**Kick-off: hand-held repetitive dispenser for positive-displacement tips**

Laboratories that fill long rows of tubes lose time and accuracy with single-shot pipettes, above all with viscous, dense or volatile liquids. We want a purely manual dispenser. It fills a disposable syringe tip once, then gives equal doses, one for each press of the thumb. We also supply the 10 ml tip.

**Dosing**
- The protocols use 0.2, 0.3, 0.5, 0.8 and 1.0 ml.
- One filling gives at least 40 doses of 0.2 ml, or 8 of 1.0 ml. A discarded first dose is acceptable.
- A 1.0 ml dose is within 2%.
- The tool must not give a short last dose.
- 10 ml of water is drawn up within 5 s. Liquids have vapour pressures up to 500 mbar.

**Handling**
- It suits left and right hands. The setting is visible, and the dose for each setting can be read on the tool.
- Dosing and filling need no more than 20 N, fitting or releasing a tip no more than 30 N. All parts carry these loads.
- A used tip comes off without being touched.
- With an empty tip it weighs at most 125 g. The handle is at most 210 mm long and 40 mm wide.

**Tip interface**

Several makers share this pattern, and we must accept their tips:
- flange 23.8 to 24.0 mm across and 4 mm thick
- piston head 13 mm above the flange when empty, with rings of 7.5 mm and a neck of 4.2 mm.

Our nozzle must reach 40 mm into a tube with a 6 mm mouth.

**Environment**

Bench use at 15 to 40 °C. The handle is wiped with water or 70% ethanol and is never sterilised. Only the tip may touch the sample.

**Business**

We plan 20,000 handles a year, and far more tips. This is a mid-priced tool: cost matters, but not ahead of reliable doses. Processes and suppliers are open.

**Design reasoning**

Heights are from the foot of the handle.

## Design decisions

**1. One tenth of a millilitre is one tooth.**
All the protocol volumes are multiples of 0.1 ml. I give the 10 ml tip a 50 mm scale, so 1 mm of piston travel is 0.2 ml and the bore is 2√(10,000/50π) = 15.96 mm. A rack of 0.5 mm pitch then moves 0.1 ml per tooth. Nine settings, from 1 to 5 mm, cover 0.2 to 1.0 ml.

A slimmer tip with a 65 mm scale would resolve finer. But the rack and the room it rises into would each grow by 15 mm, and the handle from 186 to 216 mm. That breaks the 210 mm limit.

**2. The thumb moves straight, like the piston.**
A swinging thumb lever is the obvious alternative. With a 25 mm arm, 10 mm of travel turns it by 23°, and a pawl on it strays 25 × (1 − cos 11.5°) = 0.5 mm from a straight line. A sprung pawl can follow that, but only by tilting its teeth in the rack. I choose a slide with 10 mm of travel.

Its two legs pass through twin slots in the face, and the slot ends stop the stroke: 17.6 mm of slot less 7.6 mm of leg. The thumb pushes at about 29 mm in front of the tip's axis, and the rack resists at 11.7 mm. The runners are 37 mm long, so each force of the tilting couple is 20 × 17.3/37 = 9.4 N.

**3. The dose is set by where the pawl drops in.**
The simple way to vary a dose is to move the slide's upper stop. The pawl would then rest in the rack, and its square driving edges would block the rack when the user lifts it to fill.

Instead the pawl rests on a thin tooth cover. Each press slides it down the cover, off the end and into the rack, which it drives to the fixed lower stop. A higher cover end gives a larger dose. Because the pawl finds the next tooth, the cover may be up to half a pitch, 0.25 mm, out of place.

**4. A setting wheel reachable from both sides.**
The wheel is 33 mm across in a 30 mm wide head, so it stands out at each side. A spiral groove moves the cover by 0.5 mm for each 25° click. A sprung ball in nine notches holds the setting, and the groove's ends are the stops.

The wheel's bearing is an eccentric bush with 0.35 mm of throw, turned from the back. It centres the pawl's drop between two teeth. Numerals from 1 to 5, 3.6 mm high, show through a window in the face, with a dot between them for each half. Bars and dots alone would tell a whole setting from a half one, but not which, and the user would have to count clicks from a stop. A replaceable chart on the back is to give the doses.

**5. Small teeth, shared load.**
The pawl has three teeth 3.8 mm wide that bite 0.3 mm deep. At 20 N the pressure is 20/(3 × 3.8 × 0.3) = 5.8 MPa, and 17.5 MPa if only one tooth bears. Glass-filled PBT, with a strength of about 130 MPa, carries both. The pawl is hardened stainless steel, since its edges slide at every dose.

A sprung shoe brakes the rack, so that the returning pawl doesn't lift it.

**6. No short last dose.**
The cover lies on two smooth lands beside the rack's teeth. The lands end so that the cover loses its support when the travel left is less than the setting plus 1.25 mm. The cover sinks, the pawl sinks with it, and its ears land on two ledges that block the thumb. The limit moves with the cover, so it suits every setting.

The stroke is 51.5 mm, which leaves 1.5 mm in reserve. After one discarded dose there are 49 doses of 0.2 ml or 9 of 1.0 ml.

**7. Two grips on the tip.**
A snap socket for the piston head is tempting. Filling pulls with an estimated 13 N, so it should hold 26 N. Releasing a tip would need that plus about 12 N for the flange, which is over the 30 N limit.

So a locking lever in the carriage swings a claw into the piston's groove, and it also carries the filling knob. Rails keep the lever shut once the carriage has risen.

Two hooks hold the flange, with a 1 mm catch on a 24.0 mm flange and 0.9 mm on 23.8 mm. Their pins stand almost straight above the loaded edge, so a downward load hardly tends to open them. A sprung abutment presses the flange onto the hooks with 2 × 1.42 N/mm × 6 mm = 17 N. The eject key wedges the hooks apart, and the abutment pushes the tip out.

**8. A tip without a valve.**
The cylinder is clear PP and the piston HDPE, with a thin lip 0.2 mm larger than the bore. A long nose on the piston fills most of the nozzle.

The orifice is 0.9 mm. Drawing 2 ml/s through it needs a speed of 2,000/(0.6 × 0.64) = 5.2 m/s, hence 0.14 bar of suction. In the first millimetres, the narrow gap around the nose adds an estimated 0.2 bar. Even then the liquid stays at about 0.65 bar, above the 500 mbar limit.

**9. A handle that closes like a book.**
Front and rear shells are PC-ABS with 1.8 mm walls. Their ribs are the rails, stops and spring seats, so most inner pieces are laid in from the front. The foot is about 36 mm wide, as it must hold the flange, the hooks and their opening movement.

## How each family is made

At 20,000 a year, moulding pays for the many ribs and small features.

- **Shells, knobs, eject key (PC-ABS):** injection moulded. Ribs run along the pull with 0.6° of draft. The finger rest and the tip's mouth need side cores.
- **Carriage with rack, dosing slide (PBT-GF30), locking lever (PA6-GF30):** injection moulded. The rack's teeth face the pull. The seat of the pawl's pin is reamed.
- **Wheel, tooth cover, hooks, abutment, brake shoe (acetal):** injection moulded, for low friction.
- **Calibration bush (PC-ABS):** injection moulded, with six crush ribs that hold its setting.
- **Face panel, chart holder (PC):** moulded in polished tools. The PET chart is die-cut.
- **Pawl (420 stainless):** metal injection moulded, hardened, then ground on its crests.
- **Tip:** injection moulded. The bore has no draft, because the lip must seal along all of it.
- **Coil springs:** wound from stainless wire.
- **Bought:** six 2.2 × 9.5 screws, a 3.5 mm ball, a 4 × 4 roller, and 2 mm pins.

## Order of assembly

1. Press the calibration bush into the rear shell and stand the hook pins in it.
2. Grease the rails and cams. Lay in the abutment and hooks with their springs.
3. Pin the pawl and its spring into the dosing slide, add the return spring, and lay the slide in.
4. Add the detent spring and ball, the cover spring, the tooth cover and the wheel.
5. Fit roller and click spring to the locking lever, pin it into the carriage, press in its guide pin, and add the brake. Lay in the carriage, then the eject key.
6. Close the front shell and drive the six screws from the back.
7. Snap on both knobs and bond the face panel.
8. Fit a tip, weigh doses of water and set the bush. Then fit chart and holder.

## Check against the brief

- **Protocol volumes:** met; 0.2 to 1.0 ml in steps of 0.1.
- **Doses per filling:** met; 49 and 9. The ninth 1.0 ml dose has only 0.25 mm in hand before the lock; losing it still leaves 8.
- **2% at 1.0 ml:** to be tested. A bore error of 0.08 mm alone costs 1%.
- **No short last dose:** to be tested. The ears pass or catch the ledges by only about 0.4 mm. What remains is emptied with the filling knob.
- **Filling in 5 s:** to be tested. The suction leaves only about 0.15 bar in hand at the start of the stroke.
- **20 N for dosing and filling:** to be tested. I estimate 18.5 N for dosing, a thin margin that depends on the lip's friction. Filling in 5 s may leave none: at the start, 0.34 bar on 200 mm² can add 7 N to the estimated 13 N. So the 0.2 mm gap around the piston's nose has to be widened; 0.25 mm would halve its 0.2 bar and save 2 N.
- **30 N for fitting and releasing:** to be tested; estimates are 18 and 12 N.
- **Parts carry these loads:** the pawl and rack do by calculation; the hooks, pins, lever and key have still to be worked out, and the whole tool is to be tested.
- **Release without touching:** met, by lever and key.
- **Safe release:** missed. Nothing interlocks lever and key. A key pressed too early throws a full tip off its seat, and it then hangs on its piston, from which it can drop and splash the user. The key needs a catch that frees it only while the locking lever is swung out, which the rails allow only with the carriage right down and the tip empty; this costs a part or two, and their room in the foot has to be worked out.
- **125 g:** estimated at 108 g; to be weighed.
- **210 × 40 mm:** met; 186 × 36 mm.
- **Shared tip pattern:** met for the flange; the abutment's legs leave 0.15 mm around a 24.0 mm flange. Not shown for the piston head: the claw needs a groove 7.5 to 10 mm above the flange, and the brief gives no ring heights. Other makers' tips have to be measured before release.
- **Nozzle reach:** met; 45.6 mm long and 5 mm at its root.
- **Both hands:** met; the knobs are central and the wheel stands out at each side.
- **Doses on the tool:** open; the chart is still blank in the model, and the dose for each of the nine settings has to be printed on it.
- **Visible setting:** met; the window shows a numeral for a whole setting, and a dot between two numerals for a half one.
- **15 to 40 °C, water and ethanol:** to be tested, PC-ABS under ethanol above all. The slots are open, so the handle is wiped, not dipped; once the chart and both knobs are off, six screws open it for cleaning.
- **Only the tip touches the sample:** met; the sample stays below the piston's lip, and the handle begins 106 mm above the nozzle's end.
- **Cost:** not costed; parts, tools and assembly have to be priced before release.

The model below doesn't have the key's catch, the wider gap around the piston's nose or the chart's print yet. I won't release it until it has.

design.py (build123d, millimetres) builds the pieces and their assembly, and ends with product, the parts list, where each made piece names the folder of its shop programs. Its other words: bodies: what moves as one, the first standing still; joins: how the copies of a body hold; joints: a tree, each at 0 in the pose drawn; after: joints that move first; holds_by: the pair that keeps a setting, or hand, or load; stops: copies that meet at the end of a range; couples: gears, screws, belts and cables; followers: pushed along until they touch; springs: their two ends; order: each copy with the way it comes from, and how far; show: about six seconds of the product at work; stands: false if it is held, hung or bolted down; set: formed after fitting; comes_out: pulls right out; yearly: how many are made in a year; spec: the ratings, loads, sizes and flows of such a product; turn: leaves its place by turning. Part 1 of 2:

FILE: design.py
"""Manual repetitive dispenser with a 10 ml syringe tip. Sizes are from the foot of the handle, on the tip's axis."""
from functools import cache
from math import cos, degrees, pi, radians, sin, sqrt, tan

from build123d import *


DRAFT, PLAY, CLOSE, PIN_PRESS = 0.6, 0.25, 0.1, 0.02

# Case: rows of (z, half width, y of the back, fullness of the back)
LENGTH, WALL, FACE, SEAM, FACE_FULL, LEAN, CAP_R, EDGE_R = 186, 1.8, -16.5, -9, 2.5, 1.5, 58, 1.2
CASE = [(-2, 18.2, 14.6, 3.3), (10, 18, 14.5, 3.3), (22, 17.6, 14.2, 3.3), (34, 16.9, 13.9, 3.3), (46, 16.1, 13.7, 3.3), (58, 15.6, 13.6, 3.3),
        (70, 15.3, 13.6, 3.3), (82, 15.1, 13.5, 3.3), (92, 15, 12.9, 3.3), (101, 15, 10.8, 3.3), (109, 15, 8, 3.3), (117, 15, 6.8, 3.3),
        (125, 15, 7.4, 3.6), (134, 15, 7.2, 4.2), (144, 15, 6.3, 4.8), (158, 15, 6, 5), (172, 15, 6, 5), (188, 15, 6, 5)]
FOOT, SEAM_R, MOUTH_D, NICK_X = 2.3, 4, 24.6, 5
LONG_SLOT_W, LONG_SLOT = 6, (35, 103.5)
TWIN_X, TWIN_SLOT_W, TWIN_SLOT = 6.6, 2.7, (116.5, 134.1)
SCREWS, SCREW_Y, BOSS_Y, BOSS_D, PILOT_D, SEAM_LIP = [(10, 50), (10, 86), (8.5, 176.5)], 0.7, -1, 4.4, 1.75, 1

# Sculpted parts: rows of (y, half width, lowest z, highest z)
REST = [(-2, 13, 115, 141), (3, 13.3, 118, 137.5), (9, 13.5, 122, 133), (15, 13.9, 124.8, 130.4), (21, 14.2, 125.2, 129.4), (26.5, 14.4, 123.6, 127.9),
        (31, 14.2, 120.9, 125.5), (35, 13.3, 117.8, 122.8), (38.2, 11.3, 115.3, 120.2), (40.4, 8.3, 114.2, 117.9), (41.6, 4.8, 114.3, 116.4), (42, 1.8, 114.8, 115.6)]
REST_CORE, REST_BLEND = [(-3, 11, 116.6, 133), (3, 10.8, 120.3, 132.6), (9, 10.6, 124, 130.6), (15.5, 10, 126.9, 128.2)], 5
DOSING_KNOB = [(-14, 10.1, 125.6, 141.4), (-17.5, 10, 125.7, 141.1), (-19.5, 9.9, 125.8, 139.8), (-22, 9.7, 126, 137.8), (-26, 9.2, 126.5, 136.3),
               (-30.5, 8.2, 127.5, 135.7), (-34.8, 6.4, 129.1, 135.4), (-37.6, 4.1, 130.7, 134.9), (-38.7, 2.2, 131.8, 134.2), (-39, 0.8, 132.6, 133.5)]
FILLING_KNOB = [(-14, 9.8, 42.9, 56.2), (-18, 9.7, 43, 55.8), (-21, 9.6, 43.7, 54.9), (-25, 9.2, 45.1, 54), (-28.7, 8.4, 45.9, 53.3),
                (-32.3, 6.7, 46.5, 52.6), (-35, 4.2, 47.4, 51.7), (-36, 2.2, 48.3, 50.8), (-36.3, 0.8, 49.1, 50)]
KNOB_GAP, DISH_R, DOSING_DISH, FILLING_DISH = 0.4, 45, (-27, 127.3, 169), (-25, 53.2, 13)
BEAD, BEAD_L, BEAD_Y, KNOB_PLAY = 0.25, 3, -22.5, 0.02  # the knobs snap on by as deep a bead as their moulds strip, and pull off for service

# Head: shields are (half width, top, bottom, height of the round end, corner radius)
PANEL, PANEL_T, PANEL_SUNK = (12.4, 183.3, 142.3, 12.4, 2.5), 1, 0.8
HOLDER, HOLDER_T, HOLDER_TOP, HOLDER_CROWN = (13.2, 183, 134, 13.2, 2.5), 1.2, 6.4, 45
CHART, CHART_T, CHART_Y = (11.8, 181.5, 140.8, 6.5, 1.2), 0.5, 2.8
NAIL_SLOT, NAIL_Z = (6.2, 1.8), 139.5
SNAP_W, SNAP_T, BARB, CATCH_Y = 4, 1, 0.55, -2.5
WINDOW, WINDOW_Z = [(0, 4.6), (6.4, 3.5), (10.5, 0), (8.3, -3.3), (4.6, -5.2), (2.2, -4.5), (0, -3.7)], 165.2

# Setting wheel
WHEEL_Z, WHEEL_D, WHEEL_T, FLUTES, OPENING_R, MARK_R = 156.5, 33, 4, 56, 17.8, 9
NUMERALS = [  # outlines of 1 to 5, about their middles
    [(-0.3, -1.8), (0.3, -1.8), (0.3, 1.8), (-0.1, 1.8), (-0.9, 1.1), (-0.9, 0.4), (-0.3, 0.9)],
    [(-1.2, -1.8), (1.2, -1.8), (1.2, -1.2), (-0.6, -1.2), (-0.6, -0.3), (1.2, -0.3), (1.2, 1.8), (-1.2, 1.8), (-1.2, 1.2), (0.6, 1.2), (0.6, 0.3), (-1.2, 0.3)],
    [(-1.2, -1.8), (1.2, -1.8), (1.2, 1.8), (-1.2, 1.8), (-1.2, 1.2), (0.6, 1.2), (0.6, 0.3), (-0.8, 0.3), (-0.8, -0.3), (0.6, -0.3), (0.6, -1.2), (-1.2, -1.2)],
    [(0.6, -1.8), (1.2, -1.8), (1.2, 1.8), (0.6, 1.8), (0.6, 0.3), (-0.6, 0.3), (-0.6, 1.8), (-1.2, 1.8), (-1.2, -0.3), (0.6, -0.3)],
    [(-1.2, -1.8), (1.2, -1.8), (1.2, 0.3), (-0.6, 0.3), (-0.6, 1.2), (1.2, 1.2), (1.2, 1.8), (-1.2, 1.8), (-1.2, -0.3), (0.6, -0.3), (0.6, -1.2), (-1.2, -1.2)]]
SETTINGS, CLICK, SETTING = 9, 25, 3
AXLE_D, CAM_R, CAM_PIN_D, CAM_DEPTH = 4, 7.3, 3.4, 1.8
DETENT_R, BALL_D, NOTCH_W, NOTCH_FLANK = 13.5, 3.5, 5.5, 27
BUSH_D, BUSH_NOSE_D, BUSH_SEAT, THROW, BUSH_PRESS, CRUSH_RIBS, CRUSH_H = 8, 6.3, -3.8, 0.35, 0.1, 6, 0.15

# Rack, dosing slide, pawl and tooth cover. The stroke is the tip's scale and a reserve, which the last-dose lock leaves unused
SCALE, RESERVE, STEP_END = 50, 1.5, 107
PITCH, TOOTH, CREST, RACK_W, TEETH_W, RACK_FRONT, RACK_BACK, RACK_RAMP = 0.5, 0.35, 0.1, 7, 5.6, -14.35, -11.4, (1.7, 1.35)
DOSE_TRAVEL, SHELF, WEB_FRONT, WEB_BACK, SLIDE_TOP, LEG_T, LEG_LOW, LEG_END = 10, (105, 106.5), -2.8, -1.3, 132.3, 2.2, 128, -25.5
RUNNER_X, RUNNER_Z, RUNNER_FRONT, RUNNER_PLAY = (7.3, 9.8), (103, 140), -5, 0.15
PAWL_Y, PAWL_ARM, PAWL_W, PAWL_TEETH, BITE, PAWL_BACK, PAWL_SEAT, PAWL_TAIL, PIN_D = -7.5, 9.9, 3.8, 3, 0.3, -0.5, -5.5, (4.5, 3.9), 2
EAR_W, EAR_SETBACK, LEDGE = 9.9, 0.6, (-10.1, 115.8)
COVER_W, TONGUE, COVER_T, COVER_BEVEL, PLATE, BEAK_LEAD, ROCK = 10, (6.8, 10), 1.2, (0.75, 0.85), (-6.4, -5.1), 1.1, 1.8
RETURN_Y, RETURN_TOP, BIAS_Y, BIAS_Z = 1.5, 129, -2.9, (139.5, 150)

# Carriage, brake and locking lever
CARRIAGE_W, CHEEKS_W, CARRIAGE_Z, CARRIAGE_STEP, BRIDGE_Z, SOCKET = 10.4, 8, (14, 53.5), 31, 51.5, (-5, 4)
BRAKE_Y, BRAKE_Z, BRAKE_D, BRAKE_FLOOR = 0.7, 26.6, 3, -3.9
LEVER_Y, LEVER_Z, LEVER_T, LEVER_SWING, HUB_R, SHOE_Y, SHOE_Z, HEEL_Y, HEEL_Z = 8, 27, 4.4, 25, 2.5, -3.5, 49, 6.1, (13.6, 16)
ROLLER_D, NOSE_Y, CLICK_FLANK, CLICK_ROOM = 4, 1.2, 40, 7.2
TENON_W, TENON_Z, TENON_END, TENON_SLIT = 4.2, (46.7, 51.4), -24.5, 1.2
GUIDE, RAIL = (5.5, 6.7), (4.15, 5.4)

# Flange hooks, abutment and eject key
HOOK_X, HOOK_Z, HOOK_W, CATCH, HOOK_SWING, TAIL_X, TAIL_Z, TAIL_W, HOOK_PIN = 10.9, 28, 11, 1, 5.6, (12, 13.5), 38, 5, (-9.3, 8.7)
ABUTMENT, ABUTMENT_T, ABUTMENT_DROP, ABUTMENT_RISE, PUSH_X, PUSH_SEAT = (23.6, 18), 2, 3.5, 0.2, 9, 22.5
KEY_Z, KEY_OVAL, KEY_RAMP = 15.2, (9.7, 11.6), [(-19.2, 28), (-21.2, 15), (-30.5, 3.5)]
KEY_Y, KEY_PIVOT, KEY_SWING, TRUNNION_D, TRUNNION_W, YOKE_Z, YOKE_BACK, WEDGE = -13.1, 28.2, 8.5, 2.4, 13, (12.8, 15.4), -9.6, 32

# Tip, with the flange and ringed head that makers of such tips share
LIFT, SHOULDER, BARREL_D, NOZZLE_D, ORIFICE_D, SCALE_ZERO, TICKS, TICK = 106, -60, 18, (5, 2.8), 0.9, -57.5, 6, 4.3
FLANGE_D, FLANGE_Z, RING_D, NECK_D, HEAD_H, RINGS = 24, (6, 10), 7.5, 4.2, 13, [(2.6, 4.5), (5.5, 7.5), (10, 12)]
BORE_D, LIP_PRESS, LIP_H, STEM_W, FIN_PLAY, NOSE_PLAY = round(2 * sqrt(10000 / SCALE / pi), 2), 0.2, 1.8, 10, 0.08, 0.2

# Coil springs: (wire, outer diameter, active coils, free length)
SPRINGS = {"Return spring": (0.5, 5, 16, 29), "Pawl spring": (0.3, 3, 5, 6.8), "Detent spring": (0.35, 3.4, 4, 8.2), "Cover spring": (0.35, 3.4, 12, 16),
           "Click spring": (0.6, 3.6, 7, 8.8), "Brake spring": (0.4, 3, 6, 9), "Hook spring": (0.45, 3.6, 5, 7.3), "Abutment spring": (0.5, 4, 9, 16.5)}


def swung(point, about, angle):
    """A (y, z) point, turned about another so that what lies above that one comes forward."""
    return tuple(Vector(about) + (Vector(point) - Vector(about)).rotate(Axis.Z, angle))[:2]


SLOPE = tan(radians(DRAFT))
WHEEL_FRONT, WHEEL_BACK = SEAM - WHEEL_T / 2, SEAM + WHEEL_T / 2
HEAD_BACK = CHART_Y - WALL
HEAD_TOP, LIP_Z, SEAT_TOP = FLANGE_Z[1] + HEAD_H, SHOULDER + 1.2, FLANGE_Z[1] + ABUTMENT_T
STROKE, SLIDE_LOW, TURN = SCALE + RESERVE, SHELF[1] + DOSE_TRAVEL + 0.6, CLICK * (SETTINGS - 1) / 2
NOTCH_DEPTH = NOTCH_W / 2 * tan(radians(NOTCH_FLANK))
BALL_Y = WHEEL_BACK - NOTCH_DEPTH + BALL_D / 2 / cos(radians(NOTCH_FLANK))
COVER_END, COVER_PIVOT, COVER_BACK = STEP_END + SETTING + BEAK_LEAD, (WHEEL_BACK - 1, WHEEL_Z - CAM_R), RACK_BACK + COVER_T
PAWL_Z, BEAK_Y = STEP_END + DOSE_TRAVEL + PAWL_ARM, RACK_BACK - CLOSE - BITE
PAWL_LIFT = degrees((swung((COVER_BACK + 0.05, PAWL_Z - PAWL_ARM), COVER_PIVOT, -ROCK)[0] - BEAK_Y) / PAWL_ARM)  # out of mesh, as it lies on the sunken cover
PAWL_SPRING_Y = PAWL_Y + swung((PAWL_BACK, PAWL_SEAT), (0, 0), PAWL_LIFT)[0]
PIVOT, FRONT_RAIL, REAR_RAIL = (LEVER_Y, LEVER_Z), SHOE_Y - PIN_D / 2 - CLOSE, HEEL_Y + CLOSE
NOSE_R = (CARRIAGE_Z[1] - BRIDGE_Z) / 2
NOSE = Vector(NOSE_Y - LEVER_Y, BRIDGE_Z + NOSE_R - LEVER_Z)  # the round end of the carriage's bridge, and the roller behind it, from the lever's pivot
ROLLER = NOSE - NOSE.normalized().rotate(Axis.Z, CLICK_FLANK) * (NOSE_R + ROLLER_D / 2)
CLICK_LEAN, CLICK_FLOOR = ROLLER.get_angle(Vector(0, 1)), ROLLER.length - ROLLER_D / 2 - CLICK_ROOM
BRAKE_X = GUIDE[0] - 0.02 - BRAKE_D
FITTED = {"Return spring": RETURN_TOP - SHELF[1], "Pawl spring": WEB_FRONT - PAWL_SPRING_Y, "Detent spring": HEAD_BACK - BALL_Y - 1.1, "Cover spring": BIAS_Z[1] - BIAS_Z[0],
          "Click spring": CLICK_ROOM, "Brake spring": BRAKE_X - BRAKE_FLOOR, "Hook spring": TAIL_X[0] - GUIDE[1], "Abutment spring": PUSH_SEAT - SEAT_TOP}


def level(y):
    """The plane at y, with x across and z up; it looks toward the front."""
    return Plane.XZ.offset(-y)


def rib(x0, x1, z0, z1, top, root):
    """A drafted bar along y, of that size at y = top. Subtracted, it is a pocket with its floor there."""
    face = level(top) * Pos((x0 + x1) / 2, (z0 + z1) / 2) * Face.make_rect(x1 - x0, z1 - z0)
    return Solid.extrude_taper(face, (0, root - top, 0), -DRAFT)


def post(x, z, d, top, root):
    """The same, but round."""
    return Solid.make_cone(d / 2, d / 2 + abs(root - top) * SLOPE, abs(root - top), Plane((x, top, z), z_dir=(0, root - top, 0)))


def lead_in(x, z, d, y, way):
    """The chamfered mouth, at y, of a hole that runs that way."""
    return Solid.make_cone(d / 2 + 0.5, d / 2 - 0.1, 0.6, Plane((x, y, z), z_dir=(0, way, 0)))


def cross_hole(y, z, d, start=-20):
    return Solid.make_cylinder(d / 2, 20 - start, Plane((start, y, z), z_dir=(1, 0, 0)))


def pair(*shapes):
    return [copy for shape in shapes for copy in (shape, shape.mirror(Plane.YZ))]


def across(points, width):
    """A side profile of (y, z) points, extruded evenly about x = 0."""
    return Solid.extrude(Face(Wire.make_polygon([(-width / 2, y, z) for y, z in points])), (width, 0, 0))


def oval(turn, full):
    """A point of a unit superellipse: 2 is a circle, 5 nearly a square."""
    c, s = cos(radians(turn)), sin(radians(turn))
    r = (abs(c) ** full + abs(s) ** full) ** (-1 / full)
    return r * c, r * s


def loop(points):
    return Wire([Edge.make_spline(points, periodic=True, parameters=list(range(len(points) + 1)))])


def sculpt(rows, below, above):
    """A smooth body along y through oval rows, with the fullness of its lower and upper halves."""
    unit = [oval(turn, above if 0 < turn < 180 else below) for turn in range(-90, 270, 15)]
    return Solid.make_loft([loop([(half * u, y, (low + high + (high - low) * v) / 2) for u, v in unit]) for y, half, low, high in rows])


def fan(*rows):
    """A body of the window's fan shape through rows of (y, share of its width, share of its height)."""
    outline = WINDOW + [(-x, z) for x, z in WINDOW[-2::-1]]
    rings = [[(x * wide, y, WINDOW_Z + z * high) for x, z in outline] for y, wide, high in rows]
    return Solid.make_loft([Wire([Edge.make_spline(ring, [(ring[1][0], 0, 0)] * 2, parameters=list(range(len(ring))), scale=False)]) for ring in rings])


def shield(half, top, bottom, drop, corner, grow=0.0):
    """The outline of the panel, the chart and its holder."""
    half, top, bottom, drop = half + grow, top + grow, bottom - grow, drop + grow
    with BuildSketch() as outline:
        with BuildLine():
            crown = RadiusArc((-half, top - half ** 2 / CAP_R / 2), (half, top - half ** 2 / CAP_R / 2), CAP_R)
            chin = ThreePointArc((-half, bottom + drop), (0, bottom), (half, bottom + drop))
            Line(crown @ 0, chin @ 0)
            Line(crown @ 1, chin @ 1)
        make_face()
        fillet(outline.vertices().group_by(Axis.Y)[-1] if drop == half else outline.vertices(), corner + grow)
    return outline.face()


def shield_prism(sizes, y0, y1, grow=0.0, taper=0.0):
    face = level(y0) * shield(*sizes, grow=grow)
    return Solid.extrude_taper(face, (0, y1 - y0, 0), taper) if taper else Solid.extrude(face, (0, y1 - y0, 0))


def floor_z(y):
    """The drafted top of the foot ring."""
    return FOOT + (y - FACE) * SLOPE


@cache
def case(inset=0.0):
    """The handle's outer body, or what lies that far inside it."""
    sections = []
    for z, half, back, full in CASE:
        halves = []
        for depth, n in ((FACE + inset - SEAM, FACE_FULL), (back - inset - SEAM, full)):
            lean = abs(depth) * tan(radians(LEAN))
            points = [(u * (half - inset - lean * v), SEAM + depth * v, z) for u, v in (oval(turn, n) for turn in range(0, 181, 10))]
            halves.append(Edge.make_spline(points, parameters=list(range(len(points)))))
        sections.append(Wire(halves))
    with BuildPart() as above_cap:
        with Locations((0, 0, LENGTH)):
            Box(60, 60, 40)
        with Locations((0, SEAM, LENGTH - CAP_R)):
            Sphere(CAP_R - inset, rotation=(90, 0, -90), mode=Mode.SUBTRACT)
    with BuildPart() as body:
        add(Solid.make_loft(sections))
        add(above_cap.part, mode=Mode.SUBTRACT)
        if inset > 0:
            split(bisect_by=Plane((0, FACE, FOOT - WALL + inset), z_dir=(0, -SLOPE, 1)))
        else:
            split(bisect_by=Plane.XY)
    return body.part


@cache
def front_zone():
    """All that lies in front of the seam, which runs down the sides and turns forward over the foot ring."""
    with BuildPart() as zone:
        with BuildSketch(Plane.YZ) as side:
            Polygon((SEAM, floor_z(SEAM)), (SEAM, 250), (-80, 250), (-80, floor_z(-80)), align=None)
            fillet(side.vertices().group_by(Axis.X)[-1].sort_by(Axis.Y)[0], SEAM_R)
        extrude(amount=60, both=True)
    return zone.part


def half_case(mode):
    """The solid front (INTERSECT) or rear (SUBTRACT) of the handle, with its ends rounded."""
    with BuildPart() as half:
        add(case())
        fillet(half.faces().sort_by(Axis.Z)[0].edges(), EDGE_R)
        add(front_zone(), mode=mode)
        fillet(half.faces().filter_by(GeomType.SPHERE).edges().sort_by(SortBy.LENGTH)[-1], EDGE_R)
    return half.part


@cache
def rear_room(inset):
    """The inside of the rear shell: flat behind the chart, and cored into the finger rest."""
    grow = (WALL - inset) / 2
    with BuildPart() as room:
        add(case(inset))
        add(sculpt([(y, half + grow, z0 - grow, z1 + grow) for y, half, z0, z1 in REST_CORE], 3, 3))
        add(shield_prism(HOLDER, CHART_Y - inset, 20, grow=inset + 0.1, taper=-1), mode=Mode.SUBTRACT)
    return room.part


def wheel_opening():
    """The V-edged room round the wheel, which breaks through both sides as a pointed oval."""
    with BuildPart() as room:
        with BuildSketch(Plane((0, SEAM, WHEEL_Z), x_dir=(0, 0, 1), z_dir=(1, 0, 0))):
            Polygon((12.5, -3.1), (OPENING_R - 3, -3), (OPENING_R, -0.3), (OPENING_R, 0.3), (OPENING_R - 3, 3), (12.5, 3.1), align=None)
        revolve(axis=Axis((0, 0, WHEEL_Z), (0, 1, 0)))
        add(rib(-11, 11, 130, 180, -15, 0), mode=Mode.SUBTRACT)
    return room.part


def latch_holes():
    """Where the chart holder's snap arms enter the rear shell."""
    return [rib(-2.3, 2.3, z0, z1, CATCH_Y, 10) for z0, z1 in ((HOLDER[2] - 0.15, CHART[2] - 0.2), (HOLDER[1] - 2.2, HOLDER[1] + 0.15))]


def bush_seat():
    return post(THROW, WHEEL_Z, BUSH_D - BUSH_PRESS, BUSH_SEAT, 5)


def mouth():
    """The tip's way in, which ends at the abutment's stop."""
    return Solid.make_cone(MOUTH_D / 2 + 0.05, MOUTH_D / 2 - 0.1, SEAT_TOP + ABUTMENT_RISE + 1, Plane.XY.offset(-1))


def seam_lip(reach, top, root):
    """A strip inside the side wall, from the foot to the wheel, that reaches so far into the wall."""
    rows = [(half - WALL, z) for z, half, *_ in CASE[1:-4]]
    outline = [(x + reach, z) for x, z in rows] + [(x - CLOSE - SEAM_LIP, z) for x, z in rows[::-1]]
    return Solid.extrude_taper(level(top) * Face(Wire.make_polygon(outline)), (0, root - top, 0), -DRAFT)


@cache
def make_front_shell():
    root, (ledge_y, ledge_z), rack_guide = FACE - 2, LEDGE, (RACK_W / 2 + 0.2, COVER_W / 2 - 0.1)
    wings = swung((RACK_BACK + 0.06, COVER_END + TONGUE[1]), COVER_PIVOT, -ROCK)[0]
    with BuildPart() as rail:  # bears the carriage and the lever's guide pin; its curved end holds the carriage down while the lever is out
        add(rib(*RAIL, SHOE_Z - 8.5, SHELF[0] - 1, FRONT_RAIL, root))
        add(cross_hole(*PIVOT, 2 * ((Vector(SHOE_Y, SHOE_Z) - Vector(PIVOT)).length + PIN_D / 2 + CLOSE)), mode=Mode.SUBTRACT)
    with BuildPart() as ledge:  # the pawl's ear lands on it when less than a dose is left, and climbs back over its slope
        add(across([(wings - 1, ledge_z), (ledge_y, ledge_z), (ledge_y, ledge_z - 0.4), (wings - 1, ledge_z - 3.6)], 20))
        add(rib(*rack_guide, ledge_z - 5, ledge_z + 1, ledge_y, root), mode=Mode.INTERSECT)
    with BuildPart() as ribs:
        add(pair(rail.part, ledge.part, rib(*RAIL, CARRIAGE_STEP + 1.3, 39, -10, root),
                 *[rib(RAIL[0] + 0.3, x, z - 0.6, z + 1.2, FRONT_RAIL - 2.5, root) for x, z in SCREWS[:2]],
                 rib(*rack_guide, SHELF[0] + 0.5, WHEEL_Z - 16, wings, root),  # guide the rack, and stop the sinking cover
                 rib(*rack_guide, WHEEL_Z - 16.4, WHEEL_Z + 2, WHEEL_FRONT - PLAY, root),  # bear the wheel
                 rib(8.3, 9.5, SHELF[1] + 0.5, RUNNER_Z[1] + 0.5, RUNNER_FRONT - RUNNER_PLAY, root),  # guide the dosing slide and keep the pawl's pin in
                 rib(10.8, 15, YOKE_Z[0] + 0.7, YOKE_Z[1] - 0.7, KEY_Y + 0.5, root),  # the key rests here
                 rib(9, 18, 7, 8.2, -ABUTMENT[1] / 2 - PLAY, root),  # guides the abutment
                 seam_lip(WALL, SEAM - 0.1, root), seam_lip(-CLOSE - 0.02, SEAM + 1.2, SEAM - 1),
                 post(HOOK_X, HOOK_Z, BOSS_D, -HOOK_W / 2 - CLOSE, root),  # takes the hook's pin
                 *[post(x, z, BOSS_D, BOSS_Y, root) for x, z in SCREWS]))
        add(rib(-2, 2, SHELF[0] + 0.5, SLIDE_LOW, RACK_FRONT - 0.05, root))  # backs the rack behind the pawl
        add(rib(-4.5, 4.5, KEY_PIVOT + 1.5, CARRIAGE_STEP, KEY_Y + 1.4, root))  # lower stop of the carriage
        add(pair(post(HOOK_X, HOOK_Z, PIN_D + 0.02, HOOK_PIN[0] - PLAY, 0), lead_in(HOOK_X, HOOK_Z, PIN_D, -HOOK_W / 2 - CLOSE, -1),
                 *[post(x, z, PILOT_D - 0.15, -13, 0) for x, z in [*SCREWS, (HOOK_X, HOOK_Z)]]), mode=Mode.SUBTRACT)
        add(case(WALL / 2), mode=Mode.INTERSECT)
    with BuildPart() as recess:
        add(shield_prism(PANEL, -11, -20, grow=0.1))
        add(case(PANEL_SUNK), mode=Mode.SUBTRACT)
    with BuildPart() as frame:  # reaches down to the flat face of the wheel, so the marks lie deep
        add(fan((FACE - 1, 1, 1), (WHEEL_FRONT - PLAY, 0.99, 0.97)))
        add(case(PANEL_SUNK - PANEL_T), mode=Mode.INTERSECT)
    with BuildPart() as nicks:
        add(pair(rib(NICK_X - 0.2, NICK_X + 0.2, 0, 7, -14, root)))
        add(case(0.3), mode=Mode.SUBTRACT)
    with BuildPart() as shell:
        add(half_case(Mode.INTERSECT))
        for room in (case(WALL), recess.part, nicks.part, wheel_opening()):
            add(room, mode=Mode.SUBTRACT)
        with BuildSketch(level(-12)):
            with Locations((0, sum(LONG_SLOT) / 2)):
                Rectangle(LONG_SLOT_W, LONG_SLOT[1] - LONG_SLOT[0])
            with Locations((-TWIN_X, sum(TWIN_SLOT) / 2), (TWIN_X, sum(TWIN_SLOT) / 2)):
                Rectangle(TWIN_SLOT_W, TWIN_SLOT[1] - TWIN_SLOT[0])
            with Locations((0, KEY_Z)):
                Ellipse(KEY_OVAL[0] + PLAY, KEY_OVAL[1] + PLAY)
        extrude(amount=8, mode=Mode.SUBTRACT)
        add([ribs.part, frame.part])
        add(pair(rib(10, 13.3, YOKE_Z[0] - 0.4, YOKE_Z[1] + 0.4, KEY_Y, SEAM)), mode=Mode.SUBTRACT)  # room of the key's yoke
        add(fan((FACE - 0.3, 0.88, 0.75), (WHEEL_FRONT, 0.84, 0.7)), mode=Mode.SUBTRACT)
    return shell.part


@cache
def make_rear_shell():
    root, guide_top, tail_front, inner = 18, WEB_BACK + RUNNER_PLAY, -TAIL_W / 2, GUIDE[0] + 0.2
    key_stop = swung((YOKE_BACK, YOKE_Z[0]), (KEY_Y, KEY_PIVOT), KEY_SWING)[0]
    with BuildPart() as ribs:
        add(pair(rib(*GUIDE, SEAT_TOP, SHELF[0] + 0.5, guide_top, root),  # guide the carriage; its brake rubs here
                 rib(RAIL[0], inner, HEEL_Z[1] + PLAY, SHELF[0] + 0.5, REAR_RAIL, root),  # bear the carriage and the lever's heel, and keep the lever's pin in
                 *[rib(inner, 18, z - 2.4, z + 2.4, guide_top + 0.4, root) for _, z in SCREWS[:2]],
                 rib(8.3, 9.55, RUNNER_Z[0] - DOSE_TRAVEL - 1, RUNNER_Z[1] + 1, guide_top, root),  # bear the dosing slide
                 rib(inner, 8.8, SHELF[0] + 0.15, SHELF[1] - 0.25, guide_top + 0.4, root),
                 rib(2.7, 3.95, SHELF[1] - 0.5, RETURN_TOP, guide_top, root),  # channel of the return spring
                 rib(TEETH_W / 2 + 0.1, 6.9, SHELF[0], SHELF[1] - 0.1, RACK_BACK + PLAY, root),  # upper stop of the carriage; keeps the rack by its lands
                 rib(GUIDE[0] + 0.1, GUIDE[1] + 0.12, SEAT_TOP + 0.1, KEY_PIVOT, key_stop, root),  # stop of the key; its foot stops the abutment from front to back
                 rib(inner, GUIDE[1] + 0.3, KEY_PIVOT - 2.7, KEY_PIVOT + 2.7, KEY_Y - 0.6, root),  # cradle of the key
                 rib(inner, 10.3, PUSH_SEAT, PUSH_SEAT + 1.8, -2, root),  # seat of the abutment's spring
                 rib(inner, GUIDE[1], TAIL_Z - 3, TAIL_Z + 3, tail_front, root),  # seat of the hook's spring
                 *[rib(inner + 0.1, 9, TAIL_Z + z - 0.6, TAIL_Z + z + 0.6, tail_front + 0.3, root) for z in (-2.65, 2.65)],
                 rib(TAIL_X[1] + 0.02, 18, TAIL_Z - 0.6, TAIL_Z + 0.6, tail_front, root),  # the hook's tail rests here
                 post(HOOK_X, HOOK_Z, BOSS_D, HOOK_W / 2 + CLOSE, root),  # takes the hook's pin
                 rib(ABUTMENT[0] / 2 + PLAY, 18, 7, 8.2, HOOK_W / 2 + 0.7, root),  # guide the abutment
                 rib(8.6, 13, 6.85, 8.35, ABUTMENT[1] / 2 + PLAY, root),
                 rib(1.95, 3.15, CHART[2] + 0.1, WHEEL_Z - 2, PLATE[1] + CLOSE, root),  # bear the tooth cover, and hold its spring
                 rib(COVER_W / 2 + PLAY, 6.5, 140, WHEEL_Z - 4.5, WHEEL_BACK + 0.3, root),  # guide it
                 *[post(x, z, BOSS_D + 2.4, BOSS_Y - 1, root) for x, z in SCREWS]))
        add(rib(-4, 4, SHELF[0] + 0.05, SHELF[1] - 0.05, PAWL_Y + 1, root))  # seat of the return spring
        add([rib(-2.5, 2.5, BIAS_Z[1] + 0.02, BIAS_Z[1] + 2, PLATE[1] + 0.3, root), rib(-0.6, 0.6, BIAS_Z[0] + 2.5, BIAS_Z[1] + 1, BIAS_Y + 1.95, root)])  # and of the cover's
        add([post(THROW, WHEEL_Z, BUSH_D + 2.6, PLATE[1] + 0.4, root), post(0, WHEEL_Z + DETENT_R, BALL_D + 2.3, WHEEL_BACK + 0.2, root)])
        add(rib(-8, 8, KEY_PIVOT - TRUNNION_D / 2 - CLOSE, KEY_PIVOT + TRUNNION_D / 2 + CLOSE, KEY_Y + TRUNNION_D / 2 + CLOSE, FACE), mode=Mode.SUBTRACT)
        add([rib(-2.5, 2.5, HOLDER[2] - 1.3, HOLDER[2] - 0.1, CATCH_Y, root), rib(-2.5, 2.5, HOLDER[1] + 0.1, LENGTH, CATCH_Y, root)])
        add(rear_room(WALL / 2), mode=Mode.INTERSECT)
    with BuildPart() as shell:
        parts = half_case(Mode.SUBTRACT), sculpt(REST, 2.8, 3)
        add(parts)
        fillet(new_edges(*parts, combined=shell.part), REST_BLEND)
        add(rear_room(WALL), mode=Mode.SUBTRACT)
        add(wheel_opening(), mode=Mode.SUBTRACT)
        add(rib(WALL - CASE[0][1], CASE[0][1] - WALL, floor_z(SEAM) + 0.02, FOOT + 2 * SEAM_R, SEAM + 0.5, -20), mode=Mode.SUBTRACT)  # frees the core at the seam's bend
        add(ribs.part)
        add(shield_prism(HOLDER, CHART_Y, 10, grow=0.1, taper=-1), mode=Mode.SUBTRACT)
        add(latch_holes(), mode=Mode.SUBTRACT)
        add([bush_seat(), post(THROW, WHEEL_Z, BUSH_NOSE_D + 2 * THROW + 0.15, BUSH_SEAT + 0.1, -6), post(0, WHEEL_Z + DETENT_R, BALL_D + 0.15, HEAD_BACK, -8)], mode=Mode.SUBTRACT)
        add(pair(*[post(x, z, 4.6, SCREW_Y, root) for x, z in SCREWS]), mode=Mode.SUBTRACT)
        add(pair(*[hole for x, z in SCREWS for hole in (post(x, z, BOSS_D + 0.15, BOSS_Y, -3), lead_in(x, z, BOSS_D, BOSS_Y - 1, 1), post(x, z, 2.4, -2, 2))]), mode=Mode.SUBTRACT)
        add([*pair(post(HOOK_X, HOOK_Z, PIN_D + 0.02, HOOK_PIN[1], 0)), mouth()], mode=Mode.SUBTRACT)
        Cone(MOUTH_D / 2 + 0.6, MOUTH_D / 2, 0.6, align=(Align.CENTER, Align.CENTER, Align.MIN), mode=Mode.SUBTRACT)
    return shell.part


def make_face_panel():
    with BuildPart() as panel:
        add(shield_prism(PANEL, -11, -20))
        add(case(PANEL_SUNK - PANEL_T), mode=Mode.INTERSECT)
        add(case(PANEL_SUNK), mode=Mode.SUBTRACT)
        add(fan((FACE - 1, 1.012, 1.025), (SEAM, 1.01, 1.02)), mode=Mode.SUBTRACT)
    return panel.part


def make_chart():
    with BuildPart() as chart:
        add(Pos(0, -CHART[2]) * shield(*CHART))
        extrude(amount=CHART_T)
    return chart.part


def holder_crown(inset):
    return Solid.make_cylinder(HOLDER_CROWN - inset, 70, Plane((0, HOLDER_TOP - HOLDER_CROWN, 125)))


def make_chart_holder():
    half, top, bottom = HOLDER[:3]
    with BuildPart() as hollow:
        add(shield_prism(HOLDER, CHART_Y, 8, grow=-HOLDER_T, taper=1))
        add(holder_crown(HOLDER_T), mode=Mode.INTERSECT)
        add(pair(*[rib(half - 2.2, half, z, z + 5, CHART_Y + CHART_T, 7) for z in (155, 173)]), mode=Mode.SUBTRACT)  # lugs on the chart's edge
        add(pair(rib(4, 5.2, bottom, CHART[2] + 0.35, CHART_Y, 7)), mode=Mode.SUBTRACT)  # and under it
    with BuildPart() as grips:
        with BuildSketch(level(HOLDER_TOP + 1)):
            for k in range(3):
                SlotArc(Edge.make_three_point_arc((-3.5 - k, bottom + 1.9 + 1.4 * k), (0, bottom + 1.3 + 1.25 * k), (3.5 + k, bottom + 1.9 + 1.4 * k)), 0.6)
        extrude(amount=2)
        add(holder_crown(-0.25), mode=Mode.INTERSECT)
    with BuildPart() as holder:
        add(shield_prism(HOLDER, CHART_Y, 8, taper=1))
        add(holder_crown(0), mode=Mode.INTERSECT)
        fillet(holder.faces().sort_by(Axis.Y)[-1].edges(), 0.9)
        add(hollow.part, mode=Mode.SUBTRACT)
        add(grips.part)
        with BuildSketch(level(HOLDER_TOP - HOLDER_T - 1.2)):  # a nail hooks under its edge
            with Locations((0, NAIL_Z)):
                SlotOverall(*NAIL_SLOT)
        extrude(amount=-3, mode=Mode.SUBTRACT)
        for z, out, ramp in ((bottom, -1, 0.5), (top, 1, 0)):  # snap arms: the lower one lets go when it is lifted
            arm = [(CHART_Y + 0.5, 0.01), (CATCH_Y - 0.05, 0.07), (CATCH_Y - 0.05 - ramp, BARB), (CATCH_Y - 0.75, BARB), (CATCH_Y - 1.7, -0.2), (CATCH_Y - 1.7, -SNAP_T), (CHART_Y + 0.5, -SNAP_T - 0.1)]
            add(across([(y, z + out * dz) for y, dz in arm], SNAP_W) & rib(-SNAP_W / 2 + 0.1, SNAP_W / 2 - 0.1, z - 2, z + 2, CATCH_Y - 2, 4))
    return holder.part


def make_setting_wheel():
    r, t = WHEEL_D / 2, WHEEL_T / 2
    path = Edge.make_spline([Vector(0, 0.08 - CAM_R - PITCH * a / CLICK).rotate(Axis.Z, a) for a in (CLICK * k - TURN for k in range(SETTINGS))])
    with BuildPart() as notch:  # the notches nearly meet, so the ball nearly always has a slope under it
        with BuildSketch(Plane.XY.offset(DETENT_R)):
            Polygon((0, t - NOTCH_DEPTH), (NOTCH_W / 2, t), (-NOTCH_W / 2, t), align=None)
        extrude(amount=BALL_D / 2 - 0.05, both=True)
    with BuildPart() as wheel:
        with BuildSketch():
            Polygon((1, -t), (r - 1.1, -t), (r, -0.8), (r, 0.8), (r - 1.1, t), (AXLE_D / 2, t), (AXLE_D / 2 - 0.07, t + 6.5), (0.9, t + 6.5), align=None)
        revolve(axis=Axis.Y)
        with BuildSketch(Plane.XZ):
            with PolarLocations(r + 0.1, FLUTES):
                Circle(0.65)
        extrude(amount=t, both=True, mode=Mode.SUBTRACT)
        with BuildSketch(level(t)):  # the spiral moves the tooth cover, which is sprung against its outer flank, by one tooth a click
            with BuildLine():
                inner, outer = (Spline([path @ (k / 16) + (path % (k / 16)).rotate(Axis.Z, side) * (CAM_PIN_D / 2 + 0.1) for k in range(17)]) for side in (90, -90))
                for end, out in ((0, -1), (1, 1)):
                    TangentArc(inner @ end, outer @ end, tangent=(path % end) * out)
            make_face()
        extrude(amount=CAM_DEPTH, mode=Mode.SUBTRACT)
        add([notch.part.rotate(Axis.Y, CLICK * k - TURN) for k in range(SETTINGS)], mode=Mode.SUBTRACT)
        with BuildSketch(level(-t)):
            for k, numeral in enumerate(NUMERALS):  # each stands upright in the window at its own setting
                Polygon(*[Vector(x, MARK_R + z).rotate(Axis.Z, TURN - 2 * CLICK * k) for x, z in numeral], align=None)
            with PolarLocations(MARK_R - 0.5, SETTINGS // 2, 90 - TURN + CLICK, CLICK * (SETTINGS - 1)):
                Circle(0.55)
        extrude(amount=-0.3, mode=Mode.SUBTRACT)
    return wheel.part


def make_calibration_bush():
    """The wheel's bearing. Its bore is off centre: turned from the back, it sets the pawl's drop midway between two teeth. Its crush ribs keep it so."""
    back, corner = HEAD_BACK + 1.6, BUSH_D / 2 / sqrt(2)
    crush_rib = rib(corner - 0.8, corner, corner - 0.8, corner, BUSH_SEAT, back).rotate(Axis.Y, -45)
    with BuildPart() as bush:
        add([Pos(THROW, 0) * crush_rib.rotate(Axis.Y, 360 * k / CRUSH_RIBS) for k in range(CRUSH_RIBS)])
        add(post(THROW, 0, BUSH_D, BUSH_SEAT, back), mode=Mode.INTERSECT)
        add([post(THROW, 0, BUSH_D - 2 * CRUSH_H, BUSH_SEAT, back), post(0, 0, BUSH_NOSE_D, WHEEL_BACK, BUSH_SEAT)])
        add([post(0, 0, AXLE_D - 0.05, 0, WHEEL_BACK), rib(THROW - 2.5, THROW + 2.5, -0.5, 0.5, HEAD_BACK, CHART_Y)], mode=Mode.SUBTRACT)
    return bush.part


COVER_PATH = [(COVER_BACK, COVER_END + COVER_BEVEL[1]), (COVER_BACK + 0.15, 135.4), (PLATE[1], 136.2), (PLATE[1], COVER_PIVOT[1] + CAM_PIN_D / 2 + 0.1)]


def make_tooth_cover():
    """Its tongue lies on the rack's lands. With less than a dose left it has no rack under it, and sinks with the pawl."""
    (width, length), top = TONGUE, COVER_PATH[-1][1]
    with BuildPart() as cover:
        add(across([*COVER_PATH, (PLATE[0], top), (PLATE[0], 137.4), (RACK_BACK + 0.15, 136.8), (RACK_BACK, COVER_END), (COVER_BACK - COVER_BEVEL[0], COVER_END)], 2 * COVER_W))
        add(rib(-COVER_W / 2, COVER_W / 2, COVER_END + length, 170, RACK_BACK, 0) + rib(-width / 2, width / 2, 100, 130, RACK_BACK, 0), mode=Mode.INTERSECT)
        add(rib(-1.7, 1.7, BIAS_Z[0] - 1.5, BIAS_Z[0] - 0.03, BIAS_Y + 1.7, PLATE[1]))  # seat of its spring
        with BuildSketch(level(PLATE[0])):
            with Locations((0, COVER_PIVOT[1])):
                Circle(CAM_PIN_D / 2)
        extrude(amount=PLATE[0] - WHEEL_BACK + CAM_DEPTH - 0.2)
    return cover.part


def bead_groove(x, z):
    """The groove, in a face at x, that a knob's bead snaps into."""
    section = [(-BEAD, -0.2), (-BEAD, 0.2), (BEAD, 1.2), (BEAD, -0.7)]
    return Solid.extrude(Face(Wire.make_polygon([(x + u, BEAD_Y + v, z - BEAD_L / 2) for u, v in section])), (0, 0, BEAD_L))


def dosing_leg(grow=0.0):
    """It passes through one of the twin slots, whose ends stop the stroke both ways, and carries the knob."""
    low, top, foot, half = LEG_LOW - grow, TWIN_SLOT[1] + grow, TWIN_SLOT[0] + DOSE_TRAVEL, LEG_T / 2 + grow
    side = [(-13, foot - 0.01), (-15.8, foot + 0.02), (-15.8, low), (-18, low + 0.03), (LEG_END, low + 0.9), (LEG_END, top - 1.7), (-18, top - 0.06), (-13, top)]
    return (across(side, 30) & rib(TWIN_X - half, TWIN_X + half, 120, 140, LEG_END, -13)) - bead_groove(TWIN_X + half + 0.03, (low + top) / 2)


def make_dosing_slide(reamed=True):
    """Two cheeks carry the pawl; the long runners take the moment of the thumb."""
    with BuildPart() as slide:
        add(pair(rib(TWIN_X - 1.25, TWIN_X + 1.25, SLIDE_LOW, TWIN_SLOT[1] + 0.5, -13.7, WEB_BACK), rib(*RUNNER_X, *RUNNER_Z, RUNNER_FRONT, WEB_BACK), dosing_leg()))
        add(rib(-TWIN_X, TWIN_X, SLIDE_LOW + 0.2, SLIDE_TOP, WEB_FRONT, WEB_BACK))
        add(post(0, PAWL_Z + PAWL_SEAT, 2, WEB_FRONT - 1.2, WEB_FRONT))
        add(rib(-2.4, 2.4, RETURN_TOP + 0.03, RETURN_TOP + 1.8, RETURN_Y + 2.3, WEB_BACK))
        with Locations((0, RETURN_Y, RETURN_TOP + 0.5)):  # mandrel of the return spring
            Cone(1.5, 1.8, 11.5, align=(Align.CENTER, Align.CENTER, Align.MAX))
        if reamed:
            add(cross_hole(PAWL_Y, PAWL_Z, PIN_D - PIN_PRESS), mode=Mode.SUBTRACT)
    return slide.part


def make_pawl(stock=0.0):
    """Drawn in mesh. It idles on the tooth cover, drops into the rack at the cover's end, and climbs back on its sloping beak. Its teeth share the load, and their crests are ground."""
    y, z, back, land = BEAK_Y - PAWL_Y, -PAWL_ARM, (PITCH - CREST) / TOOTH, 0.06
    flanks = [z - k * PITCH for k in range(PAWL_TEETH)]
    teeth = [point for f in flanks for point in ((y - stock, f + land), (y - stock, f), (y + (PITCH - land) / back, f))]
    ear = y + EAR_SETBACK
    with BuildPart() as pawl:
        add(across([*teeth, (PAWL_BACK, flanks[-1] + 0.5), (PAWL_BACK, -1.5), (PAWL_TAIL[0], 2.2), PAWL_TAIL, (-1.8, 0.5), (y + 1.9, z + land + 1.9 * back)], PAWL_W))
        add(across([(ear, z - 0.25), (PAWL_BACK - 0.4, z - 0.25), (PAWL_BACK - 0.4, z + 1.9), (y + 1.9, z + 1.9), (ear, z + 0.4)], EAR_W))  # the ears of the last-dose lock
        with BuildSketch(Plane.YZ):
            Circle(2.2)
        extrude(amount=TWIN_X - 1.45, both=True, taper=DRAFT)
        add(post(0, PAWL_SEAT, 2, PAWL_BACK + 1.2, PAWL_BACK))
        add(cross_hole(0, 0, PIN_D + 0.06), mode=Mode.SUBTRACT)
    return pawl.part


def carriage_top(y):
    return CARRIAGE_Z[1] - (y - RACK_BACK) * SLOPE


def piston_socket():
    """Takes the ringed head of the tip's piston through a funnel."""
    low, r = CARRIAGE_Z[0], RING_D / 2
    with BuildPart() as socket:
        with BuildSketch(Plane.XZ):
            Polygon((0, low), (r + 0.85, low), (r + 0.2, low + 1.6), (r + 0.1, HEAD_TOP + 0.1), (0, HEAD_TOP + 0.1), align=None)
        revolve(axis=Axis.Z)
    return socket.part


def shoe_slot():
    """The lever's guide pin swings in it."""
    with BuildPart() as slot:
        with BuildSketch(Plane.YZ):
            SlotArc(Edge.make_three_point_arc(*[swung((SHOE_Y, SHOE_Z), PIVOT, LEVER_SWING * k / 2) for k in range(3)]), PIN_D + 2 * PLAY)
        extrude(amount=4 * CARRIAGE_W, both=True)
    return slot.part


def brake_bore():
    return Solid.make_cone(BRAKE_D / 2 + 0.01, BRAKE_D / 2 + 0.3, 0.29 / SLOPE, Plane((BRAKE_FLOOR, BRAKE_Y, BRAKE_Z), z_dir=(1, 0, 0)))


def make_carriage():
    """Its wide waist runs between the rails of both shells, from end to end; the cheeks stand out between them."""
    low, (front, back), gap, roof, waist = CARRIAGE_Z[0], SOCKET, LEVER_T / 2 + PLAY, HEAD_TOP + 2, (FRONT_RAIL + PLAY, REAR_RAIL - 0.3)
    land_end = COVER_END - SETTING - RESERVE + PITCH / 2  # beyond it the tooth cover sinks
    flanks = [STEP_END - k * PITCH for k in range(1, round(STROKE / PITCH) + PAWL_TEETH)]
    teeth = [point for z in flanks for point in ((RACK_BACK - CLOSE - TOOTH, z), (RACK_BACK - CLOSE, z), (RACK_BACK - CLOSE, z - CREST))]
    with BuildPart() as room:  # of the lever, between the bridge and the brake's boss
        add([rib(-gap, gap, roof, BRIDGE_Z - 0.1, 0, end) for end in (-20, 20)])
        add(rib(-gap, gap, BRIDGE_Z - 1, BRIDGE_Z + 5, NOSE_Y, 20))
        add(cross_hole(NOSE_Y, BRIDGE_Z + NOSE_R, 2 * NOSE_R), mode=Mode.SUBTRACT)
        add(across([(-2.3, roof - 1), (-2.1, BRAKE_Z + 2), (0, BRAKE_Z + 2.9), (2.4, BRAKE_Z + 2.6), (3.4, BRAKE_Z + 1.4), (3.5, roof - 1)], 20), mode=Mode.SUBTRACT)
    with BuildPart() as carriage:
        add(across([(front, low), (back, low), (back, HEAD_TOP - 0.5), (LEVER_Y + HUB_R, LEVER_Z - HUB_R), (LEVER_Y + HUB_R, LEVER_Z + HUB_R), (waist[1], LEVER_Z + 6),
                    (waist[1], carriage_top(waist[1])), (RACK_FRONT, carriage_top(RACK_FRONT)), (RACK_FRONT, CARRIAGE_STEP + 0.05), (-7, CARRIAGE_STEP - 0.05), (front, roof + 1)], 20))
        halves = [rib(abs(y) * SLOPE - w / 2, w / 2 - abs(y) * SLOPE, 0, 60, y, 0) for w, ends in ((CHEEKS_W, (-15, 15)), (CARRIAGE_W, waist)) for y in ends]
        add(halves[0] + halves[1:], mode=Mode.INTERSECT)
        add([room.part, rib(-gap, gap, low - 1, HEAD_TOP + 0.15, 0, 12), rib(-gap, gap, low, roof + 1, 3.5, 12)], mode=Mode.SUBTRACT)  # and the window of the claw
        add([piston_socket(), shoe_slot(), brake_bore(), cross_hole(*PIVOT, PIN_D + 0.05)], mode=Mode.SUBTRACT)
        top = land_end + RACK_RAMP[1]
        add(across([(RACK_FRONT, BRIDGE_Z + 1), (RACK_BACK, BRIDGE_Z + 1), (RACK_BACK, land_end), (RACK_BACK - RACK_RAMP[0], top), (RACK_FRONT, top)], RACK_W))
        add(across([(0, top), (RACK_BACK - RACK_RAMP[0] - 0.1, top), *teeth[:-1], (0, flanks[-1])], TEETH_W), mode=Mode.SUBTRACT)
    return carriage.part


def make_brake_shoe():
    """It rubs on a rib of the case, so that the returning pawl can't lift the rack."""
    with BuildPart() as shoe:
        Cylinder(BRAKE_D / 2, BRAKE_D, align=(Align.CENTER, Align.CENTER, Align.MIN))
        chamfer(shoe.edges().sort_by(Axis.Z)[-1], 0.3)
    return shoe.part


def tenon(grow=0.0):
    x, (low, high) = TENON_W / 2 + grow, TENON_Z
    return rib(-x, x, low - grow, high + grow, TENON_END, -16) - pair(bead_groove(x + 0.02, (low + high) / 2))


def tenon_slit():
    return rib(-TENON_SLIT / 2, TENON_SLIT / 2, TENON_Z[0] - 1, TENON_Z[1] + 1, FACE - 1, -50)


def make_locking_lever():
    """Guide pin and heel hold it shut on the rails until the piston is home. A sprung roller in its window clicks behind the carriage's bridge."""
    swing, shoulder, claw_top, claw_tip, arm = radians(LEVER_SWING), FACE - KNOB_GAP, FLANGE_Z[1] + RINGS[2][0] - 0.1, NECK_D / 2 + 0.2, SOCKET[1] + PLAY
    under = lambda y: (y, LEVER_Z + (LONG_SLOT[0] - LEVER_Z - (y - LEVER_Y) * sin(swing)) / cos(swing))  # swung out, this edge lies on the slot's end
    radial = lambda u, r: swung((LEVER_Y + u, LEVER_Z + r), PIVOT, CLICK_LEAN)
    heel = [(arm, HEEL_Z[0]), (HEEL_Y - 0.5, HEEL_Z[0]), (HEEL_Y, HEEL_Z[0] + 0.5), (HEEL_Y, HEEL_Z[1] - 0.6), (HEEL_Y - 0.5, HEEL_Z[1]), (arm, HEEL_Z[1])]
    claw = [(arm, claw_top), (claw_tip + 0.3, claw_top), (claw_tip, claw_top - 0.3), (claw_tip, claw_top - 1.4), (arm, claw_top - 2.45)]  # it rises into the piston's groove
    rim, half, seat = NOSE.length - NOSE_R - 0.22, ROLLER_D / 2 + 0.05, ROLLER.length + 0.2
    lips = sqrt(ROLLER_D ** 2 / 4 - (rim - seat) ** 2)  # they keep the roller in when the lever is out
    side = [(half - 0.25, CLICK_FLOOR), (half, CLICK_FLOOR + 0.25), (half, seat + 0.4), (lips, rim), (lips, rim + 2)]
    with BuildPart() as lever:
        with BuildSketch(Plane.YZ):
            Polygon(*claw, *heel[:3], (HEEL_Y + 0.5, HEEL_Z[1]), (LEVER_Y + 1, LEVER_Z - 6), (LEVER_Y + HUB_R, LEVER_Z), (LEVER_Y + HUB_R - 0.2, LEVER_Z + 14.5),
                    radial(half + 1.7, rim - 0.2), radial(half, rim), radial(-half, rim), (SHOE_Y, BRIDGE_Z - 0.2), (RACK_BACK + 2, BRIDGE_Z), (shoulder, BRIDGE_Z), under(shoulder),
                    under(-8), (arm + 0.6, LEVER_Z + 4), (LEVER_Y - HUB_R, LEVER_Z), (arm, HEAD_TOP - 0.5), align=None)
        extrude(amount=LEVER_T / 2, both=True)
        add([across(heel, CARRIAGE_W - 0.2), tenon()])
        add([tenon_slit(), across([radial(u, r) for u, r in side] + [radial(-u, r) for u, r in side[::-1]], 10)], mode=Mode.SUBTRACT)
        add([cross_hole(*PIVOT, PIN_D + 0.1), cross_hole(SHOE_Y, SHOE_Z, PIN_D - PIN_PRESS)], mode=Mode.SUBTRACT)
    return lever.part


def dish(y, z, lean):
    """The shallow hollow in a knob's grip face, deepest at that point."""
    return Location((0, *swung((y, z + DISH_R), (y, z), lean)), (90, 0, 0)) * Solid.make_sphere(DISH_R)

def make_dosing_knob():
    with BuildPart() as knob:
        add(sculpt(DOSING_KNOB, 3.2, 2.1))
        add([case(-KNOB_GAP), dish(*DOSING_DISH), *pair(dosing_leg(KNOB_PLAY), Pos(-1.85, 0) * dosing_leg(KNOB_PLAY))], mode=Mode.SUBTRACT)  # the legs have room to spring inward
        coring = Solid.make_loft([level(y) * Pos(0, z) * Wire.make_rect(w, h) for y, z, w, h in ((-14, 132.3, 8.6, 9), (-33.5, 132.1, 7, 2))])
        add(coring, mode=Mode.SUBTRACT)
    return knob.part


def make_filling_knob():
    with BuildPart() as knob:
        add(sculpt(FILLING_KNOB, 2.1, 3.2))
        add([case(-KNOB_GAP), dish(*FILLING_DISH), tenon(KNOB_PLAY)], mode=Mode.SUBTRACT)
        coring = Solid.make_loft([level(y) * Pos(x, 49.7) * Wire.make_rect(w, h) for y, x, w, h in ((-14, 5.7, 4.4, 7.5), (-30, 4.7, 2.4, 2))])
        add([*pair(coring), rib(-1.4, 1.4, 48.4, 50.9, -32.5, TENON_END + 1)], mode=Mode.SUBTRACT)
    return knob.part


def key_cap(inset):
    with BuildPart() as cap:
        for y, less in ((KEY_Y, 0), (-32, 2.2)):
            with BuildSketch(level(y)):
                with Locations((0, KEY_Z)):
                    Ellipse(KEY_OVAL[0] - less - inset, KEY_OVAL[1] - less - inset)
        loft()
        with BuildSketch(Plane.XZ.rotated((0, 0, 90))):
            with BuildLine():
                ramp = ThreePointArc(*[(y + inset, z) for y, z in KEY_RAMP])
                Polyline(ramp @ 1, (-35, KEY_RAMP[2][1]), (-35, KEY_RAMP[0][1]), ramp @ 0)
            make_face()
        extrude(amount=12, both=True, mode=Mode.SUBTRACT)
    return cap.part


def key_relief():
    """Keeps the pressed key clear of the tip's flange."""
    return across([(KEY_Y - 3.1, 2), (KEY_Y - 2.6, 5.8), (KEY_Y + 0.4, 12), (KEY_Y + 0.4, 2)], 30)


def make_eject_key():
    y, rise = -HOOK_W / 2, tan(radians(WEDGE))
    x = sqrt((FLANGE_D / 2 + 0.05 + CATCH) ** 2 - y ** 2) - CATCH - 0.03
    prong = [(13, KEY_Y), (12.9, y - (12.9 - x) / rise), (x - 0.5 * rise, y + 0.5), (9.5, y + 0.5), (9.2, YOKE_BACK)]  # its wedge spreads a hook by the front edge
    with BuildPart() as yoke:
        with BuildSketch(Plane.XY.offset(YOKE_Z[0] - 1)):
            Polygon(*prong, *[(-u, v) for u, v in prong[::-1]], align=None)
        extrude(amount=5)
        add(rib(-14, 14, *YOKE_Z, 0, KEY_Y), mode=Mode.INTERSECT)
    with BuildPart() as hollow:
        add(key_cap(WALL))
        add(rib(-12, 12, YOKE_Z[0] - 0.15, YOKE_Z[1] + 0.15, KEY_Y, -30), mode=Mode.SUBTRACT)
    with BuildPart() as key:
        add(key_cap(0))
        fillet(key.faces().sort_by(Axis.Y)[0].edges(), 2)
        add([hollow.part, key_relief()], mode=Mode.SUBTRACT)
        add(yoke.part)
        add([rib(-3, 3, KEY_PIVOT - 3, KEY_PIVOT, KEY_Y + half, KEY_Y) for half in (-1, 1)])  # neck and trunnions
        with Locations((0, KEY_Y, KEY_PIVOT)):
            Cylinder(TRUNNION_D / 2, TRUNNION_W, rotation=(0, 90, 0))
    return key.part
